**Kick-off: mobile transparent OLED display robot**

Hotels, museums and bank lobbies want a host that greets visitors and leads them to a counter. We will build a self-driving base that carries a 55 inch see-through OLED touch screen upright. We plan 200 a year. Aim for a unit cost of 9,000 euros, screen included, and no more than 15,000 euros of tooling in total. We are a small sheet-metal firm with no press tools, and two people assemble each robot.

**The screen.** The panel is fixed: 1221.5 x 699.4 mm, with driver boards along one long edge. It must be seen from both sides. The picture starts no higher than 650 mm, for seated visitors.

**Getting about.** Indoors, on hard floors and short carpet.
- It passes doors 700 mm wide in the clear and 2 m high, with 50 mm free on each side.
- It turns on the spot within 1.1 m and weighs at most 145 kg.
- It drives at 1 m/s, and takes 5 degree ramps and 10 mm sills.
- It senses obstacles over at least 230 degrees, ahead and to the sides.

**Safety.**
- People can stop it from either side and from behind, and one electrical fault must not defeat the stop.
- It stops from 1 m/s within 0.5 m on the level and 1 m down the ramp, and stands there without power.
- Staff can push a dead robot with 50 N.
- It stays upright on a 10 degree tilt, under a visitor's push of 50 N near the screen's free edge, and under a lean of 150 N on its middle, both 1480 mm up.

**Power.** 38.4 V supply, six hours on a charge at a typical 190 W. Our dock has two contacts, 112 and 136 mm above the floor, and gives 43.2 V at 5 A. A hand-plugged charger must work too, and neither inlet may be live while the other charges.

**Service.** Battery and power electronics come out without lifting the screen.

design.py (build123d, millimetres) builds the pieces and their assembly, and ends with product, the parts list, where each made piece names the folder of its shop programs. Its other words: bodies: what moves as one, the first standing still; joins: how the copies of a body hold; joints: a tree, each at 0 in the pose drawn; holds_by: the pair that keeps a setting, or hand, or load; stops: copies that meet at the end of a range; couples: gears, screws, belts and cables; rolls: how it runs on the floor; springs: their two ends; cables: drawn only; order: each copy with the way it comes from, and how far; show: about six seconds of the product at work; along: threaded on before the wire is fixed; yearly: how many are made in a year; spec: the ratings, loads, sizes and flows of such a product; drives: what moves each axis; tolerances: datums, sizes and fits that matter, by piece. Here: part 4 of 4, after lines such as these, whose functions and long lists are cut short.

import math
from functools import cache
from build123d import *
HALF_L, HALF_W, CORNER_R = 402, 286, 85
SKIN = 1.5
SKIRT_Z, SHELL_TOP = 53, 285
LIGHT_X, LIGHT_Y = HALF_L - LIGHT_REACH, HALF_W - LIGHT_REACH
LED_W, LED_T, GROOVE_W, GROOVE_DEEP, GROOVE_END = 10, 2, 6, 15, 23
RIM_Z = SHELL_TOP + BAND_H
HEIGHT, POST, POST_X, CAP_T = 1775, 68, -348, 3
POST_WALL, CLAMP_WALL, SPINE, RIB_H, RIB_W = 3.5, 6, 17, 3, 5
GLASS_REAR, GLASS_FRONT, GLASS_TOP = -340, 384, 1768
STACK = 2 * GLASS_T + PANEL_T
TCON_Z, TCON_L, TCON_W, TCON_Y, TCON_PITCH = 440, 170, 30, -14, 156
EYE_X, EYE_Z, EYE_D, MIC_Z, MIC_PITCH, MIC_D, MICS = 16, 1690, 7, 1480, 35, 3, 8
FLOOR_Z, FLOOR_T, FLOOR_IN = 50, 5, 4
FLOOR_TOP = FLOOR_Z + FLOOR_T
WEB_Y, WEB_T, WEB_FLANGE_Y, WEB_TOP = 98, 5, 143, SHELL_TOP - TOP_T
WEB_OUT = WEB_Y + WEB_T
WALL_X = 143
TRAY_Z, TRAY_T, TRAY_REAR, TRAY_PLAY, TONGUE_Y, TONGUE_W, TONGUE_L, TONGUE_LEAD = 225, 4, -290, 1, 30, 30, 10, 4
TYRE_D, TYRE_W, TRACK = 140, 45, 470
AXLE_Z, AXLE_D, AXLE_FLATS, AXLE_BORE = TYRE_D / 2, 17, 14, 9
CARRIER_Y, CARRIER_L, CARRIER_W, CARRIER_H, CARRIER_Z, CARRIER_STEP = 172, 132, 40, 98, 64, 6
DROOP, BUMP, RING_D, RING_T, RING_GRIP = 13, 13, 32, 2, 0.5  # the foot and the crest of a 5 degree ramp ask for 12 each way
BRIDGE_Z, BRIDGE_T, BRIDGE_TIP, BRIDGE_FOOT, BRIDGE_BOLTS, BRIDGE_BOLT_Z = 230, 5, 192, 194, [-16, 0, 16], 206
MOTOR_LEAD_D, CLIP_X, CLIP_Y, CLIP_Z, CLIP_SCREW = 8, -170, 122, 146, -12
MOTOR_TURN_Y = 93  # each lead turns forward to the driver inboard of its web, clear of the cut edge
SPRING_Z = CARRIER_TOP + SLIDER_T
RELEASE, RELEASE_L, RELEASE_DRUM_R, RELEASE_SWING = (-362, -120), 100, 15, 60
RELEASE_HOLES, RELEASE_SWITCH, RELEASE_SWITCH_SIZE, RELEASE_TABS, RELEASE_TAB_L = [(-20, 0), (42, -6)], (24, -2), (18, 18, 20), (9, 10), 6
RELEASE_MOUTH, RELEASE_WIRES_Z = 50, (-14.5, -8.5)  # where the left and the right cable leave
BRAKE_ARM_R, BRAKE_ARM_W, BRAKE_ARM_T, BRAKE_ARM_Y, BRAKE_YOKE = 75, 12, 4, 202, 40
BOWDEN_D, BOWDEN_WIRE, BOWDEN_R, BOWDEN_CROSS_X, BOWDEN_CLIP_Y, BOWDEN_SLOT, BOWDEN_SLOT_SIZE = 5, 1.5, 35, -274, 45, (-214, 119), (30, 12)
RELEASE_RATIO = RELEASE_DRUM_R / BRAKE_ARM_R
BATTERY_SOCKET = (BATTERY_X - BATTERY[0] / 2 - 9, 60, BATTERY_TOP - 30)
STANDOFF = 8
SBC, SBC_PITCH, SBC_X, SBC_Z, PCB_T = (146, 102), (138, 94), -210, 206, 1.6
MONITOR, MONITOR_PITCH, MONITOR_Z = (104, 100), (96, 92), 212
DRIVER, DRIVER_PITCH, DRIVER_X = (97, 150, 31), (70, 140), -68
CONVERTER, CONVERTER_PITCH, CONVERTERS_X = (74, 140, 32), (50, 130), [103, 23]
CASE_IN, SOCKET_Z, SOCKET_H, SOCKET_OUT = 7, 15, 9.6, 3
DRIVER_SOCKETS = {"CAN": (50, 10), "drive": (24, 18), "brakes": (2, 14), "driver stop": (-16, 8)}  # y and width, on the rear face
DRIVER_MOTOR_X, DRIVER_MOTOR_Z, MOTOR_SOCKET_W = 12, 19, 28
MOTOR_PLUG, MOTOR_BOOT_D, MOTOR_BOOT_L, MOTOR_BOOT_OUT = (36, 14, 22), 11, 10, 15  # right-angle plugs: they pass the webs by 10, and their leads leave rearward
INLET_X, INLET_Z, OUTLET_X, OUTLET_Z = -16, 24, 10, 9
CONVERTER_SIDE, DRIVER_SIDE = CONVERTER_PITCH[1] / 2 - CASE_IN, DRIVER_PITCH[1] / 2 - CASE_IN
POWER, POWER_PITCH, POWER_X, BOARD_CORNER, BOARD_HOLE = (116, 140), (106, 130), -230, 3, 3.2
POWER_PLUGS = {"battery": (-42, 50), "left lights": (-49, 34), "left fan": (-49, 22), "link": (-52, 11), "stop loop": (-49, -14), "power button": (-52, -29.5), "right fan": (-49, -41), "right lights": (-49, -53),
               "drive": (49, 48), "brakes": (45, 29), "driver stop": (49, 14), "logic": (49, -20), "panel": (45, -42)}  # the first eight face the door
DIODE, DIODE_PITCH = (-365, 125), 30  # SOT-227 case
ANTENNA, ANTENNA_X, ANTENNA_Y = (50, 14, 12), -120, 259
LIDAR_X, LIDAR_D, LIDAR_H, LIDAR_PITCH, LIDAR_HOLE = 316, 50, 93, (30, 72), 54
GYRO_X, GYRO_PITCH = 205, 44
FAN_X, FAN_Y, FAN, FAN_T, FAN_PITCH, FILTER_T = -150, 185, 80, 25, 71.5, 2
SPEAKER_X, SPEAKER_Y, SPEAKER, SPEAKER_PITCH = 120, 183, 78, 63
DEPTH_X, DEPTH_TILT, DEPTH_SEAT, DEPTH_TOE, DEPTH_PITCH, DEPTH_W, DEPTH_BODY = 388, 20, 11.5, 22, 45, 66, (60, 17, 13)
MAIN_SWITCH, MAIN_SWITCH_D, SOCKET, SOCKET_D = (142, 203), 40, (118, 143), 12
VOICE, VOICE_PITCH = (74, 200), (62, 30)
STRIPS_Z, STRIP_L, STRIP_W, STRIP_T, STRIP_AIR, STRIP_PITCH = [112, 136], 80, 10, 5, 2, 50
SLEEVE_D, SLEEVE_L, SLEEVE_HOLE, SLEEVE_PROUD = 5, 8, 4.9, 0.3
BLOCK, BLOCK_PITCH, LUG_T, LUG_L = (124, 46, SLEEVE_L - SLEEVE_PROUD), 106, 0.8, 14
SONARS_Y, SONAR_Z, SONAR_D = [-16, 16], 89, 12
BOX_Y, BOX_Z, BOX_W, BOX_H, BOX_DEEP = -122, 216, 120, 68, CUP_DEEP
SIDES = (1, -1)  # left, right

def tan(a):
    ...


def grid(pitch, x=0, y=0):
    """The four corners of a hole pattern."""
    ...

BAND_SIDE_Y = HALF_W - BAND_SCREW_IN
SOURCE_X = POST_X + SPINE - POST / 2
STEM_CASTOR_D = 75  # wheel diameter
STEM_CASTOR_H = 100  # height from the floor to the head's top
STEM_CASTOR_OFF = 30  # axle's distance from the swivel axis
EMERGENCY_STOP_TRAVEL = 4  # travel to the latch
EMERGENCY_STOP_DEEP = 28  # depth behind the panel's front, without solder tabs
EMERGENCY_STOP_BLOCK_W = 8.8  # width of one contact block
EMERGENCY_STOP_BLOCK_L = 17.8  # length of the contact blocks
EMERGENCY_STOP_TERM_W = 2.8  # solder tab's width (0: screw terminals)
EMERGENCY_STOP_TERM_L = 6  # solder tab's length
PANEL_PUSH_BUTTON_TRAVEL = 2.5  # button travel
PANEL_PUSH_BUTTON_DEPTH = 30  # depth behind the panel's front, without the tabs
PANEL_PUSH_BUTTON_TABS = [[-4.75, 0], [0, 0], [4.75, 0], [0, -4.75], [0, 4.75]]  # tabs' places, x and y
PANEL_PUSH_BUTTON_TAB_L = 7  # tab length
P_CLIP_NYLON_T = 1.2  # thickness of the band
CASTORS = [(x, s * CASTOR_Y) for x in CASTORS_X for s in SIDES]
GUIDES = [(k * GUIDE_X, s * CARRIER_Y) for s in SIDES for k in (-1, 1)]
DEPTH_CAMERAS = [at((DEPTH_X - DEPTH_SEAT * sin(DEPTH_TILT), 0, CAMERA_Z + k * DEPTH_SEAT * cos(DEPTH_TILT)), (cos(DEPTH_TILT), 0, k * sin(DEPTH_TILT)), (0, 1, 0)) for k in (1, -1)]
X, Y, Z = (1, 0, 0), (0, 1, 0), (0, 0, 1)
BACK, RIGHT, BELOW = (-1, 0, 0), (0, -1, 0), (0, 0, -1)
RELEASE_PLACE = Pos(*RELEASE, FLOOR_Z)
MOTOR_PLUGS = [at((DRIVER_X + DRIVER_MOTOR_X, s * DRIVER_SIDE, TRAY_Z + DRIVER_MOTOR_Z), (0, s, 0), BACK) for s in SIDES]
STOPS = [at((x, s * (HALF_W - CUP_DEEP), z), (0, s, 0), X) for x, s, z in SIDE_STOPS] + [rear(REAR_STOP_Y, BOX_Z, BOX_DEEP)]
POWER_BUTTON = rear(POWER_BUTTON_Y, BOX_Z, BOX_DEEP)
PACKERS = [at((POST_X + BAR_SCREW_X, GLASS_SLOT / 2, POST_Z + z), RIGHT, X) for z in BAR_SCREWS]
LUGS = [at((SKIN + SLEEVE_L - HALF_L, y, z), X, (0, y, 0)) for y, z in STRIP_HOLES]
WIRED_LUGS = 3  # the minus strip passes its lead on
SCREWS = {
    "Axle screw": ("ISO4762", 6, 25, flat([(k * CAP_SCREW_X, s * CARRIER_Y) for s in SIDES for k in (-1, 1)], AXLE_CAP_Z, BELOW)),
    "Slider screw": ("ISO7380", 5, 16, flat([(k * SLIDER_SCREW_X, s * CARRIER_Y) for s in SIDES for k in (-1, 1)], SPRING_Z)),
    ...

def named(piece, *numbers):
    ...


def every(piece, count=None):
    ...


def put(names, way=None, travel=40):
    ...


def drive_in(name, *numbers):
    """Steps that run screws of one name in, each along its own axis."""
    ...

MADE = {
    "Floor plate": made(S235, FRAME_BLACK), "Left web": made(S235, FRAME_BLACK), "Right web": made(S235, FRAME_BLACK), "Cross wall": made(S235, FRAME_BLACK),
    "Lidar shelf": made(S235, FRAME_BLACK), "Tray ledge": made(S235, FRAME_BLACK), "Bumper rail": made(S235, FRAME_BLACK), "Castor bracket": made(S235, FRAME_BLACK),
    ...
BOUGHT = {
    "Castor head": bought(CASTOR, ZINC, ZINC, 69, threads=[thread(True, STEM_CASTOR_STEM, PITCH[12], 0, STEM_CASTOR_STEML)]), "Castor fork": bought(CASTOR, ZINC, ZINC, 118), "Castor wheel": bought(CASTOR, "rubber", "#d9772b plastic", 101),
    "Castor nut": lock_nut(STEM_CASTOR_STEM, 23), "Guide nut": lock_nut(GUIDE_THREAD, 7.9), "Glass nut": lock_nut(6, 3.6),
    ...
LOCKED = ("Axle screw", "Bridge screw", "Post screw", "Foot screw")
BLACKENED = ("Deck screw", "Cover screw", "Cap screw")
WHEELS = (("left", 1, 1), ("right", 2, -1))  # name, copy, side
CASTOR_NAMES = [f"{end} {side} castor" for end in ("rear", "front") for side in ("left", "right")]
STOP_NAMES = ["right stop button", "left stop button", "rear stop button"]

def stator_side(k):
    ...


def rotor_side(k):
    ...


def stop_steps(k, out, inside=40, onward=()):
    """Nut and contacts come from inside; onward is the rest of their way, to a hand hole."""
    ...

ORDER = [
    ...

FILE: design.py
    {"group": "rear plate", "steps": [
        put("Rear plate-1"), put("Button box-1", X, 20), *stop_steps(3, BACK), put(["Power button body-1", "Power button-1"], BACK, 80), put("Power button nut-1", X, 50),
        put(["Main switch-1", "Main switch knob-1"], BACK, 70), put("Main switch nut-1", X, 80), put(["Charging socket-1"] + every("Ultrasonic sensor", 2), BACK, 60), put(every("Panel nut", 3), X, 80),
        put(["Dock sensor-1", "Voice speaker-1"], X, 80), *drive_in("Voice speaker screw"),
        {"group": "contacts", "steps": [put("Contact block-1"), put(every("Charging strip", 2), BACK, 10), put(every("Contact sleeve", 4), X, 10), put(every("Ring terminal", WIRED_LUGS), X, 10), *drive_in("Strip screw")]}, put("@contacts", X, 80), *drive_in("Block screw")]},
    put("@rear plate", BACK, 90), *drive_in("Rear plate screw"),
]

# The frame is MIG welded; the shell, the deck halves and the button box are TIG welded and dressed, the sills and cups stitch welded from inside.
# Welded seams and corners are drawn open, as cut
WELDS = [("Floor plate-1", "Left web-1"), ("Floor plate-1", "Right web-1"), ("Floor plate-1", "Cross wall-1"), ("Floor plate-1", "Bumper rail-1"), ("Left web-1", "Tray ledge-1"), ("Right web-1", "Tray ledge-2"),
         *[(web, other) for web in ("Left web-1", "Right web-1") for other in ("Cross wall-1", "Lidar shelf-1")],
         *[(f"Castor bracket-{k}", "Left web-1" if k % 2 else "Right web-1") for k in range(1, 5)],
         *[("Skirt-1", other) for other in ("Slot wall-1", "Slot roof-1", "Top plate-1", "Door sill-1", "Door sill-2", "Button cup-1", "Button cup-2")], ("Slot wall-1", "Slot roof-1"),
         ("Left deck top-1", "Left deck rim-1"), ("Right deck top-1", "Right deck rim-1"), ("Rear plate-1", "Button box-1")]
# Acrylic foam tape or the piece's own adhesive backing, drawn without thickness
GLUED = [("Antenna-1", "Top plate-1"), ("Antenna-2", "Top plate-1"), ("Rear LED strip-1", "Rear diffuser-1"), ("Rear LED strip-2", "Rear diffuser-2"), ("Front LED strip-1", "Left front diffuser-1"), ("Front LED strip-2", "Right front diffuser-1"),
         ("Face camera-1", "Post cover-1"), ("Microphone array-1", "Post cover-1"), ("Sign plate-1", "Right deck top-1"), ("Dock sensor-1", "Rear plate-1"), ("Setting strip-1", "Screen foot-1"), ("Scoop seal-1", "Scoop-1"),
         *[(f"Battery pad-{n}", f"Battery clamp-{(n + 2) // 3}") for n in range(1, 7)], ("Battery buffer-1", "Left web-1"), ("Battery buffer-2", "Right web-1"),
         ("Post cushion-1", "Post-1"), ("Post cushion-2", "Cover glass-2"), ("Sill cushion-1", "Cover glass-1"), ("Sill cushion-2", "Cover glass-2"),
         *[(packer, other) for packer, soft in zip(every("Clamp packer", len(PACKERS)), every("Edge pad", len(PACKERS))) for other in ("Post-1", soft)]]
# Optical resin between the panes; the source boards' tails are bonded to the panel
GLUED += [*[(glass, core) for glass in every("Cover glass", 2) for core in ("OLED panel-1", "Filler pane-1")], *[(other, "OLED panel-1") for other in every("Panel corner tape", 2) + every("Source board", 2)]]
# Retaining compound
GLUED += [(f"Guide bush-{n}", f"Wheel carrier-{k}") for _, k, _ in WHEELS for n in (k, k + 2)]
# The rubber rings and sleeves are stretched on
PRESSED = [(f"{rubber}-{n}", f"Guide post-{n}") for rubber in ("Stop ring", "Bump sleeve") for n in range(1, 5)]
PRESSED += [(sleeve, "Contact block-1") for sleeve in every("Contact sleeve", len(LUGS))]
CLINGING = [(name, "Floor plate-1") for name in every("Fan filter", 2)]

# ---------------------------------------------------------------- harness
# Each lead ends in a keyed plug or a crimped tab; no two plugs with different jobs are alike. All that leaves the tray runs rearward and round a web's waist,
# so that the tray can be drawn out. Plugs, cable ties, edge strips, and the spare length that lets the rear plate be laid aside are left out

RED, RETURN, YELLOW, GREY, BLUE, ORANGE, PALE = "#c0281e plastic", "black rubber", "#e0b400 plastic", "grey plastic", "#2456b0 plastic", "#e06a14 plastic", "white plastic"
LIGHT_CORES = (RED, PALE, RETURN)  # 12 V, data, ground
BEND = 3.5  # radius of each bend, in diameters


def rounded(corners, radius):
    """Points and directions along a run whose corners are rounded."""
    corners = [Vector(c) for c in corners]
    ways = [(b - a).normalized() for a, b in zip(corners, corners[1:])]
    run = [(corners[0], ways[0])]
    for corner, before, after in zip(corners[1:], ways, ways[1:]):
        back = radius * tan(before.get_angle(after) / 2)
        run += [(corner - before * back, before), (corner + after * back, after)]
    return run + [(corners[-1], ways[-1])]


def cable(d, finish, run, start="chassis"):
    """The run's first bend rides on the body that it starts from."""
    return {"d": d, "finish": finish, "through": [[start if k < 3 else "chassis", [round(v, 2) for v in p], [round(v, 3) for v in way]] for k, (p, way) in enumerate(run)]}


def lead(d, finish, *corners):
    return [cable(d, finish, rounded(corners, BEND * d))]


def ribbon(d, across, *corners, finishes=(RED, RETURN)):
    """Wires side by side, one for each finish; across is the way from the last to the first where they start."""
    half, outer = d / 2 + 0.1, len(finishes) - 1
    run = rounded(corners, BEND * d + outer * half)
    sides = [Vector(across) * half]
    for (_, a), (_, b) in zip(run, run[1:]):
        sides.append(sides[-1] - (a + b) * (sides[-1].dot(b) / (1 + a.dot(b))))
    return [cable(d, finish, [(p + side * k, way) for (p, way), side in zip(run, sides)]) for k, finish in zip(range(outer, -outer - 1, -2), finishes)]


def plug(name, x, dy=0):
    """The way from x into a plug on the power board's rear or front edge."""
    along, y = POWER_PLUGS[name]
    return [(x, y + dy, PLUG_Z), (POWER_X + along, y + dy, PLUG_Z)]


def into_driver(name, x):
    """The way from x into a socket on the driver's rear face."""
    return [(along, DRIVER_SOCKETS[name][0], CASE_Z) for along in (x, DRIVER_X - DRIVER[0] / 2)]


def header(s, z, x=-308, lane=138):
    """The way from (x, lane), outside a web's waist, into the header of the left (1) or right (-1) computer."""
    return [(x, s * lane, z), (HEADER_X, s * lane, z), (HEADER_X, s * (BOARD_Y + 10), z)]


def socket(s, row, tier, x):
    """The way out of one of a computer's eight sockets, as far as x."""
    y, z = s * (BOARD_Y + 3.5 + 7 * tier), SBC_Z + 27 - 18 * row
    return [(SBC_X + SBC[0] / 2, y, z), (x, y, z)]


def stop_tab(k, channel, which, reach):
    """The way out of a tab of a stop button's contact for channel A (1) or B (-1)."""
    x, y = channel * EMERGENCY_STOP_BLOCK_W / 2, which * (EMERGENCY_STOP_BLOCK_L / 2 - 0.8 * EMERGENCY_STOP_TERM_W)
    return [tuple((STOPS[k] * Pos(x, y, -EMERGENCY_STOP_DEEP - EMERGENCY_STOP_TERM_L - d)).position) for d in (0, reach)]


def release_tab(channel, which):
    """The way up from a tab of the brake release lever's switch."""
    tab = RELEASE_PLACE * Pos(*RELEASE_SWITCH) * Pos(channel * RELEASE_TABS[0] / 2, which * RELEASE_TABS[1] / 2, RELEASE_SWITCH_SIZE[2] + RELEASE_TAB_L)
    return [tuple((tab * Pos(0, 0, up)).position) for up in (0, 14)]


BOARD_Y, HEADER_X, PLUG_Z = WEB_OUT + STANDOFF + PCB_T, SBC_X + 5 - SBC[0] / 2, TRAY_Z + STANDOFF + PCB_T + 3
CASE_Z, IN_Z, OUT_Z = TRAY_Z + SOCKET_Z, TRAY_Z + INLET_Z, TRAY_Z + OUTLET_Z
FEED_Z = TRAY_Z + DRIVER_MOTOR_Z + MOTOR_PLUG[1] / 2 + 6
SWITCH_X, LUG_X = 50 - HALF_L, SKIN + SLEEVE_L + 2 - HALF_L
MONITOR_X, MONITOR_SIDE = WALL_X + WEB_T + STANDOFF + PCB_T, MONITOR[0] / 2
TCON_X, TCON_IN, TCON_OUT = SOURCE_X + PCB_T + 2.2, TCON_Z - TCON_L / 2 + 14, TCON_Z + TCON_L / 2 - 14
LED_X, LED_Y, LED_Z = LIGHT_X + GROOVE_END, BAND_SIDE_Y - GROOVE_W / 2 + LED_T, RIM_Z - GROOVE_DEEP + LED_W
SWITCH_Y, SWITCH_Z = MAIN_SWITCH
PACK_X, PACK_Y, PACK_Z = BATTERY_SOCKET


def outlet(unit, s, lane, waist):
    """The way out of a converter's side s, and rearward along the tray as far as waist."""
    x = CONVERTERS_X[unit] + OUTLET_X
    return [(x, s * CONVERTER_SIDE, OUT_Z), (x, s * lane, OUT_Z), (waist, s * lane, OUT_Z)]


def converter_feed(name, unit, turn, lane):
    """Plus, minus and remote on/off, along the tray's right side and over the motor's plug."""
    x = CONVERTERS_X[unit] + INLET_X
    return lead(5, RETURN, *plug(name, turn)[::-1], (turn + 18, -lane, FEED_Z), (-40, -lane, FEED_Z), (x, -lane, IN_Z), (x, -CONVERTER_SIDE, IN_Z))


def power_wires():
    low, high = SWITCH_Z - 9, SWITCH_Z + 9
    return [  # battery to switch to board; board to driver and converters; converters to computers, monitor board and panel
        *ribbon(3.5, Y, BATTERY_SOCKET, (-240, PACK_Y, PACK_Z), (-280, PACK_Y, low), (-330, PACK_Y, low), (-330, SWITCH_Y, low), (SWITCH_X, SWITCH_Y, low)),
        *ribbon(3.5, Y, (SWITCH_X, SWITCH_Y, high), (-330, SWITCH_Y, high), (-330, 86, high), *plug("battery", -330)),
        *ribbon(3.2, Y, *plug("drive", -156)[::-1], *into_driver("drive", -136)), *ribbon(2, RIGHT, *plug("brakes", -158)[::-1], *into_driver("brakes", -138)),
        *converter_feed("panel", 0, -160, 87), *converter_feed("logic", 1, -152, 79),
        *[c for s in SIDES for c in ribbon(2.4, X, *outlet(1, s, 83, -306), *header(s, OUT_Z, -306))],
        *ribbon(2, X, *outlet(0, 1, 77, -313), (-313, 146, OUT_Z), (-100, 146, 247), (MONITOR_X + 20, 146, 247), (MONITOR_X + 20, MONITOR_SIDE - 5, 240), (MONITOR_X + 10, MONITOR_SIDE - 5, 240)),
        *ribbon(2, X, *outlet(0, -1, 77, -313), (-313, -188, OUT_Z), (-288, -188, OUT_Z), (-288, -188, 324), (TCON_X, -70, 324), (TCON_X, -23, 324), (TCON_X, -23, TCON_IN))]


def charging_wires():
    """Strip and socket each reach the battery's plus through a diode of their own."""
    (minus, plus), tip = STRIPS_Z, STRIP_PITCH / 2 + LUG_L
    (x0, y0), (_, y1), (x1, _), _ = grid((12, 14), *DIODE)
    top, back, (y, z) = FLOOR_TOP + 12, 22 - HALF_L, SOCKET
    return [
        *lead(2.5, RETURN, (back, y, z - 3), (-364, y, z - 3), (-364, 90, minus), (LUG_X, 64, minus), (LUG_X, tip, minus)),
        *lead(2.5, RETURN, (LUG_X, -tip, minus), (LUG_X, -PACK_Y, minus), (-340, -PACK_Y, minus), (-260, -PACK_Y, PACK_Z - 3), (PACK_X, -PACK_Y, PACK_Z - 3)),
        *lead(2.5, RED, (LUG_X, tip, plus), (LUG_X, 70, plus), (x0, y0, 100), (x0, y0, top)),
        *lead(2.5, RED, (back, y, z + 3), (-358, y, z + 3), (x0, y1, 105), (x0, y1, top)),
        *lead(2.5, RED, (x1, y1, top), (x1, y1, top + 26), (x1, y0 - 8, top + 26), (x1, y0, top)),
        *lead(2.5, RED, (x1, y0, top), (x1, y0, top + 10), (-345, -40, 125), (-265, -PACK_Y, PACK_Z + 3), (PACK_X, -PACK_Y, PACK_Z + 3))]


def motor_cables():
    """Three phases of 1.5 mm2, brake, Hall sensors and encoder in one lead; from the axle to the clip it hangs in a free bow that takes up the spring travel."""
    cables = []
    for side, k, s in WHEELS:
        y, boot = s * CLIP_Y, (MOTOR_PLUGS[k - 1] * Pos(MOTOR_PLUG[0] / 2 + MOTOR_BOOT_L, 0, SOCKET_OUT + MOTOR_BOOT_OUT)).position
        run = rounded([(0, s * (TRACK / 2 - 5), AXLE_Z), (0, y, AXLE_Z), (-100, y, AXLE_Z + 15), (-100, y, CLIP_Z), (-339, y, CLIP_Z), (-339, s * MOTOR_TURN_Y, boot.Z), (-295, boot.Y, boot.Z), boot], BEND * MOTOR_LEAD_D)
        run[3:7] = [((CLIP_X + 6, y, CLIP_Z), BACK)]
        cables.append(cable(MOTOR_LEAD_D, ORANGE, run, f"{side} carrier"))
    return cables


def release_cables():
    """Each casing runs from a brake's yoke, in a free bow for the spring travel, down through the floor plate to the lever; its wire runs on to arm and drum."""
    cables, (x, y), under = [], BOWDEN_SLOT, FLOOR_Z - P_CLIP_NYLON_T - BOWDEN_D / 2
    for side, k, s in WHEELS:
        drum, mouth = [(RELEASE_PLACE * Pos(along, RELEASE_DRUM_R, RELEASE_WIRES_Z[k - 1])).position for along in (0, RELEASE_MOUTH)]
        arm, yoke, bow = [(-back, s * BRAKE_ARM_Y, AXLE_Z + BRAKE_ARM_R) for back in (BRAKE_ARM_W / 2, BRAKE_YOKE, 105)]
        across = [(BOWDEN_CROSS_X, y, under), (BOWDEN_CROSS_X, -BOWDEN_CLIP_Y - 12, under)] if s > 0 else []
        run = rounded([yoke, bow, (x + 50, s * y, 95), (x - 8, s * y, under - 1), *across, (BOWDEN_CROSS_X, mouth.Y, mouth.Z), mouth], BOWDEN_R)
        casing = cable(BOWDEN_D, RETURN, run, f"{side} carrier")
        wire = [[f"{side} brake arm", list(arm), BACK], *casing["through"], ["release lever", list(drum), BACK]]
        cables += [casing, {"d": BOWDEN_WIRE, "finish": "steel", "through": wire}]
    return cables


def stop_loop():
    """Each channel runs from the board through one contact of the right button, the brake release lever, the rear and the left button, and back."""
    wires = []
    for channel, finish in ((1, YELLOW), (-1, PALE)):
        k, first, last = 1.2 * channel, plug("stop loop", -323 - 1.2 * channel, -3 - 1.5 * channel), plug("stop loop", -323 - 1.2 * channel, 3 - 1.5 * channel)
        right, rear_in, rear_out, left_in, left_out = stop_tab(0, channel, 1, 22), stop_tab(2, channel, -1, 20), stop_tab(2, channel, 1, 14), stop_tab(1, channel, 1, 14), stop_tab(1, channel, -1, 28)
        wires += lead(2, finish, *first[::-1], (first[0][0], -70, 226), (first[0][0], -196, 226), (-270, -196, right[1][2] + k), *right[::-1])
        wires += lead(2, finish, *stop_tab(0, channel, -1, 34), (-290, -200, 180 - 2 * k), (-352 + 2 * k, -165, 150 - k), *release_tab(channel, -1)[::-1])
        wires += lead(2, finish, *release_tab(channel, 1), (-352 + 2 * k, -146, 150), (rear_in[1][0], -172 - 3 * k, 185), *rear_in[::-1])
        wires += lead(2, finish, *rear_out, (rear_out[1][0], -138 + k, 247 + k), (-362, -112, 251 + k), (-376, -20, 251 + k), (-376, 160, 251 + k), (-330, 222, 251 + k), (140, 222, left_in[1][2] + k), *left_in[::-1])
        wires += lead(2, finish, *left_out, (140, 208, 240 + k), (last[0][0], 208, 228), (last[0][0], 70, 228), (last[0][0], 20, 228), *last)
    return wires + lead(3, GREY, *plug("driver stop", -159)[::-1], *into_driver("driver stop", -139))

def aux_wires():
    """Lights, passed on from the rear strip to the front one; fans."""
    wires, over = [], RIM_Z + 10
    for side, _, s in WHEELS:
        y = s * LED_Y
        wires += ribbon(1.3, Y, *plug(f"{side} lights", -300)[::-1], (-302, s * 64, 252), (-362, s * 64, 252), (-362, s * 150, 240), (-285, s * 235, 258), (-285, s * 235, over), (-LED_X - 8, y, over), (-LED_X - 8, y, LED_Z), finishes=LIGHT_CORES)
        wires += ribbon(1.3, X, (-LED_X - 2, y, LED_Z), (-LED_X - 2, y, over), (-255, s * 258, over), (255, s * 258, over), (LED_X + 2, y, over), (LED_X + 2, y, LED_Z), finishes=LIGHT_CORES)
        x, y = FAN_X - FAN / 2 + 2, s * (FAN_Y - 12)
        wires += ribbon(1.3, Y, *plug(f"{side} fan", -320)[::-1], (-320, s * 60, 200), (-320, s * 165, 200), (x, y, 120), (x, y, FLOOR_TOP + FAN_T))
    return wires


def power_button_wires():
    """Two for the contact, two for the lamp."""
    wires = []
    for k, (tab, finish) in enumerate(((3, RETURN), (0, GREY), (2, GREY), (4, RED))):
        x, y, z = (POWER_BUTTON * Pos(*PANEL_PUSH_BUTTON_TABS[tab], -PANEL_PUSH_BUTTON_DEPTH - PANEL_PUSH_BUTTON_TAB_L)).position
        lane = -327 - 1.5 * k
        wires += lead(1.3, finish, (x, y, z), (lane, y, z), (lane, -66, BOX_Z + 2 * k - 3), *plug("power button", lane, 2 * k - 3))
    return wires


def navigation_cables():
    nav = socket(1, 0, 1, -112)
    y, top = nav[0][1], SBC_Z + SBC[1] / 2 - 4
    cables = [  # Ethernet, round the front of the cross wall; the link to the power board; CAN; the two antennas
        *lead(3, BLUE, *nav, (-85, y, 242), (200, y, 242), (200, -y, 242), (-85, -y, 242), *socket(-1, 0, 1, -112)[::-1]),
        *lead(2.5, GREY, *plug("link", -317)[::-1], (-317, 50, 221), *header(1, 221, -317)),
        *lead(3, GREY, *into_driver("CAN", -138)[::-1], (-148, 73, CASE_Z), (-285, 73, CASE_Z), (-308, 73, 226), *header(1, 226)),
        *lead(1.4, RETURN, (ANTENNA_X - ANTENNA[0] / 2, ANTENNA_Y, SHELL_TOP + 5), (-160, ANTENNA_Y, SHELL_TOP + 5), (-160, 240, SHELL_TOP + 5), (-160, 200, top), (-160, BOARD_Y, top)),
        *lead(1.4, RETURN, (ANTENNA_X + ANTENNA[0] / 2, -ANTENNA_Y, SHELL_TOP + 5), (-80, -ANTENNA_Y, SHELL_TOP + 5), (-80, -240, SHELL_TOP + 5), (-60, -200, top), (206, -150, top), (206, 128, top), (-150, 128, top), (-150, BOARD_Y, top))]
    front = {(2, 0): [(LIDAR_X - LIDAR_D / 2 - 12, 12, 128), (245, 12, 128), (215, 40, 128), (172, 70, 128), (172, 70, 160), (172, 132, 160)],
             (3, 0): [(GYRO_X - 15, 0, 116), (165, 0, 116), (165, 60, 116), (165, 60, 152), (165, 132, 152)]}
    for (row, tier), run in front.items():  # lidar, gyroscope
        z = run[-1][2] + 6
        cables += lead(3, GREY, *run, (110, 134, z), (-80, 134, z), *socket(1, row, tier, -110)[::-1])
    for k, camera in enumerate(DEPTH_CAMERAS):
        x, y, z = (camera * Pos(DEPTH_BODY[0] / 2, 0, DEPTH_BODY[2] / 2)).position
        lane = 266 - 8 * k
        cables += lead(3, GREY, (x, y, z), (x, 60, z), (325, 60, lane), (245, 60, lane), (200, 138, lane), (-80 + 6 * k, 138, lane), (-80 + 6 * k, BOARD_Y + 10.5, SBC_Z - 9 - 18 * k), socket(1, 2 + k, 1, 0)[0])
    return cables + [  # dock sensor, ultrasonic sensors, BMS
        *lead(2.5, GREY, (SKIN + 16 - HALF_L, 14, 215), (-308, 14, 215), *header(1, 215)),
        *[c for y, z in zip(SONARS_Y, (209, 203)) for c in lead(2.5, GREY, (22 - HALF_L, y, SONAR_Z), (-356, y, SONAR_Z), (-356, y / 4 + 8, z), (-308, y / 4 + 8, z), *header(1, z))],
        *lead(2.5, GREY, (PACK_X, PACK_Y + 9, PACK_Z), (-240, PACK_Y + 9, PACK_Z), (-280, PACK_Y + 9, 182), (-308, PACK_Y + 9, 182), *header(1, 182))]


def screen_cables():
    """Those of the post leave it over the foot, and go down through the right hand hole."""
    x = POST_X + EYE_X
    tops = {(-352, -19): [(-352, -19, 580), (SOURCE_X + PCB_T, -19, 580)],  # touch
            (-348, -19): [(-348, -19, EYE_Z - 66), (x, -27, EYE_Z - 44), (x, -27, EYE_Z - 30)],  # camera
            (-350, -27): [(-350, -27, 1250), (x, -29.5, 1300), (x, -29.5, MIC_Z - MICS * MIC_PITCH / 2)]}  # microphones
    cables = []
    for k, ((a, b), top) in enumerate(tops.items()):
        over, y, z = 308 + 5 * k, -163 - 5 * k, 226 - 5 * k
        cables += lead(3, GREY, *top[::-1], (a, b, over), (a, -70, over), (HEADER_X, y, over), (HEADER_X, y, z), header(-1, z)[-1])
    return cables + [  # then voice speaker, HDMI, V-by-One, the two flat cables, speakers
        *lead(3, GREY, (SKIN + 20 - HALF_L, VOICE[0], 194), (-364, VOICE[0], 194), (-364, -45, 194), (-308, -75, 194), *header(-1, 194)),
        *lead(4.5, RETURN, *socket(-1, 2, 1, -110), (-60, -146, SBC_Z - 9), (MONITOR_X + 7, -146, MONITOR_Z - 9), (MONITOR_X + 7, -MONITOR_SIDE, MONITOR_Z - 9)),
        *lead(3.5, BLUE, (MONITOR_X + 7, -MONITOR_SIDE, 236), (MONITOR_X + 7, -210, 236), (-80, -210, 236), (-130, -190, 303), (-280, -105, 303), (TCON_X, -60, 303), (TCON_X, -14, 303), (TCON_X, -14, TCON_IN)),
        *[c for y, z in ((-14, 570), (-18, 1170)) for c in lead(0.8, PALE, (TCON_X + 1, y, TCON_OUT), (TCON_X + 1, y, z), (SOURCE_X + PCB_T, y, z))],
        *[c for s, z in zip(SIDES, (228, 218)) for c in ribbon(1.8, Y, (SPEAKER_X - 25, s * SPEAKER_Y, FLOOR_TOP + 30), (80, s * SPEAKER_Y, FLOOR_TOP + 30), (80, s * SPEAKER_Y, z), (MONITOR_X + 26, s * 155, z), (MONITOR_X + 26, MONITOR_SIDE - 5, z), (MONITOR_X + 10, MONITOR_SIDE - 5, z))]]


# Rails
#   38.4 V, 20 A     battery (BMS, 30 A fuse) > two-pole main switch > power board, 2.5 mm2
#   38.4 V, 15 A     drive: fuse F1 > DC relays K1 and K2 in series > motor driver, 2.5 mm2; from each channel one lead to its hub motor: phases (15 A peak), brake (24 V, 0.6 A), Hall sensors, encoder
#   38.4 V, 0.8 A    brakes: fuse F4 > contacts of K3 and K4 in series > the driver's brake supply, which alone feeds its two brake outputs, and its stop input
#   24 V, 10 A       fuse F2 > panel converter > panel (through the timing controller and two flat cables to the source boards) and monitor board
#   12 V, 15 A       fuse F3 > logic converter > both computers
#   12 V, 1.2 A      fuse F4 > the power board's own converter > four LED strips, two fans, the power button's lamp, and the stop loop
#   5 V, standby     fuse F4 > the power board's controller, which the power button wakes; it switches the three converters, K1 and K2, so that the robot draws about 0.3 W when off
#   43.2 V, 5 A      charging strips and socket > a diode each > the battery's charge port; neither is live while the other charges
# Stop
#   two channels, each through one contact of the three buttons and of the brake release lever: A holds relay K3, which feeds K1's coil, and B holds K4, which returns K2's.
#   Either alone opens the drive rail, the precharge, the driver's stop input and the brakes' supply, so the brakes close whatever the motors feed back.
#   K3 and K4 hold themselves, and pull in again only through K5, which the power button works directly. The controller reads both, and the rails behind K1, K2 and K3
# Signals
#   navigation computer: CAN to the driver, serial link to the power board, lidar, gyroscope, two depth cameras, dock sensor, two ultrasonic sensors, BMS, two antennas, Ethernet to the content computer
#   content computer: touch film, face camera, microphones, voice speaker, HDMI to the monitor board
#   monitor board: V-by-One with 12 V to the timing controller, both speakers
#   power board: power button, data to the left and the right lights
CABLES = power_wires() + charging_wires() + motor_cables() + release_cables() + stop_loop() + aux_wires() + power_button_wires() + navigation_cables() + screen_cables()

product = {
    "name": "Mobile transparent OLED display robot",
    "yearly": 200,
    "pieces": {
        **{name: {"folder": name.lower().replace(" ", "_"), **piece} for name, piece in MADE.items()},
        **BOUGHT,
        **{name: {"bought": f"{standard} M{d}x{length} with " + ("thread lock" if name in LOCKED else "nylon patch")} | ({"finish": "blackened steel"} if name in BLACKENED else {}) for name, (standard, d, length, _) in SCREWS.items()},
    },
    "bodies": {
        "chassis": [],
        **{f"{side} carrier": [f"Wheel carrier-{k}", f"Axle cap-{k}", *named("Axle screw", 2 * k - 1, 2 * k), *named("Guide bush", k, k + 2), f"Carrier slider-{k}", *named("Slider screw", 2 * k - 1, 2 * k),
                               *stator_side(k)] for side, k, _ in WHEELS},
        **{f"{side} brake arm": [f"Hub motor brake arm-{k}"] for side, k, _ in WHEELS},
        "release lever": ["Release lever-1"],
        **{f"{side} wheel": rotor_side(k) for side, k, _ in WHEELS},
        **{f"{name} fork": [f"Castor fork-{k}"] for k, name in enumerate(CASTOR_NAMES, 1)},
        **{f"{name} wheel": [f"Castor wheel-{k}"] for k, name in enumerate(CASTOR_NAMES, 1)},
        **{name: [f"Emergency stop head-{k}"] for k, name in enumerate(STOP_NAMES, 1)},
        "power button": ["Power button-1"],
        "main switch knob": ["Main switch knob-1"],
    },
    "joins": [[*pair, how] for how, pairs in (("weld", WELDS), ("glue", GLUED), ("press", PRESSED), ("magnet", CLINGING)) for pair in pairs],
    "joints": [
        *[{"name": f"{side} suspension", "type": "slide", "on": "chassis", "moves": f"{side} carrier", "at": [0, s * CARRIER_Y, AXLE_Z], "axis": Z, "range": [-DROOP, BUMP]} for side, _, s in WHEELS],
        *[{"name": f"{side} wheel", "type": "hinge", "on": f"{side} carrier", "moves": f"{side} wheel", "at": [0, s * TRACK / 2, AXLE_Z], "axis": Y} for side, _, s in WHEELS],
        # About 15 N at the lever's end open both brakes; the robot can then be pushed with 25 N
        {"name": "brake release", "type": "hinge", "on": "chassis", "moves": "release lever", "at": [*RELEASE, FLOOR_Z], "axis": Z, "range": [0, RELEASE_SWING], "holds_by": ["Release lever-1", "Release base-1"]},
        *[{"name": f"{side} brake arm", "type": "hinge", "on": f"{side} carrier", "moves": f"{side} brake arm", "at": [0, s * BRAKE_ARM_Y, AXLE_Z], "axis": RIGHT, "range": [0, RELEASE_SWING * RELEASE_RATIO]} for side, _, s in WHEELS],
        *[{"name": f"{name} swivel", "type": "hinge", "on": "chassis", "moves": f"{name} fork", "at": [x, y, STEM_CASTOR_H], "axis": Z} for name, (x, y) in zip(CASTOR_NAMES, CASTORS)],
        *[{"name": f"{name} wheel", "type": "hinge", "on": f"{name} fork", "moves": f"{name} wheel", "at": [x - STEM_CASTOR_OFF, y, STEM_CASTOR_D / 2], "axis": Y} for name, (x, y) in zip(CASTOR_NAMES, CASTORS)],
        # A stop button latches at the end of its stroke, and lets go when it is twisted
        *[{"name": name, "type": "slide", "on": "chassis", "moves": name, "at": list(stop.position), "axis": list(-Plane(stop).z_dir), "range": [0, EMERGENCY_STOP_TRAVEL]} for name, stop in zip(STOP_NAMES, STOPS)],
        {"name": "power button", "type": "slide", "on": "chassis", "moves": "power button", "at": list(POWER_BUTTON.position), "axis": X, "range": [0, PANEL_PUSH_BUTTON_TRAVEL]},
        {"name": "main switch", "type": "hinge", "on": "chassis", "moves": "main switch knob", "at": [-HALF_L, *MAIN_SWITCH], "axis": X, "range": [0, 90], "holds_by": ["Main switch knob-1", "Main switch-1"]},
    ],
    "couples": [{"follows": f"{side} brake arm", "drive": "brake release", "ratio": RELEASE_RATIO, "cable": True} for side, *_ in WHEELS],
    "stops": [{"joint": f"{side} suspension", "at": travel, "between": between} for side, k, _ in WHEELS
              for travel, between in ((-DROOP, [f"Wheel carrier-{k}", f"Stop ring-{2 * k}"]), (BUMP, [f"Guide bush-{k + 2}", f"Bump sleeve-{2 * k}"]))],
    "springs": [{"copy": f"Wheel spring-{n}", "from": ["left carrier" if y > 0 else "right carrier", [x, y, SPRING_Z]], "to": ["chassis", [x, y, BRIDGE_Z]]} for n, (x, y) in enumerate(GUIDES, 1)],
    "drives": [{"joint": f"{side} wheel", "by": [f"Hub motor stator-{k}", f"Hub motor rotor-{k}"], "rated": 5, "peak": 13, "speed": 820, "brake": True} for side, k, _ in WHEELS],
    # It also steers and turns on the spot, by the difference between the wheels
    "rolls": {"along": X, "wheels": [[f"{side} wheel", f"Tyre-{k}"] for side, k, _ in WHEELS] + [[f"{name} wheel", f"Castor wheel-{k}"] for k, name in enumerate(CASTOR_NAMES, 1)]},
    # The post's milled foot: 0.04 across it is 0.9 at the top packer, where the glass has 3 to its pad
    "tolerances": {"Post": {"datums": [[0, POST / 2, POST], [POST / 2, POST / 4, POST]], "features": [{"at": [0, POST / 2 - POST_WALL / 2, 0], "place": 0.02}]}},
    "cables": CABLES,
    "order": ORDER,
    "show": [{"move": {"main switch": 90, "power button": PANEL_PUSH_BUTTON_TRAVEL}, "seconds": 0.4}, {"move": {"power button": 0}, "seconds": 0.2}, {"light": True, "seconds": 0.3},
             {"move": {"roll": 900}, "seconds": 2.2}, {"move": {"left suspension": 8, "right suspension": 8}, "seconds": 0.25}, {"move": {"left suspension": 0, "right suspension": 0}, "seconds": 0.25},
             {"move": {f"{name} swivel": 180 for name in CASTOR_NAMES}, "seconds": 0.5}, {"move": {"roll": 0}, "seconds": 2.2}],
    "spec": {"size": [2 * HALF_L, 2 * HALF_W, HEIGHT], "grams": 115000, "volts": 38.4, "watts": 190, "run_hours": 6,
             "loads": [{"on": "Cover glass-2", "newtons": 50, "way": Y, "at": [GLASS_FRONT - 20, -STACK / 2, MIC_Z]},  # a visitor's push near the free edge
                       {"on": "Cover glass-2", "newtons": 150, "way": Y, "at": [0, -STACK / 2, MIC_Z]}]},  # one who leans on the screen
}
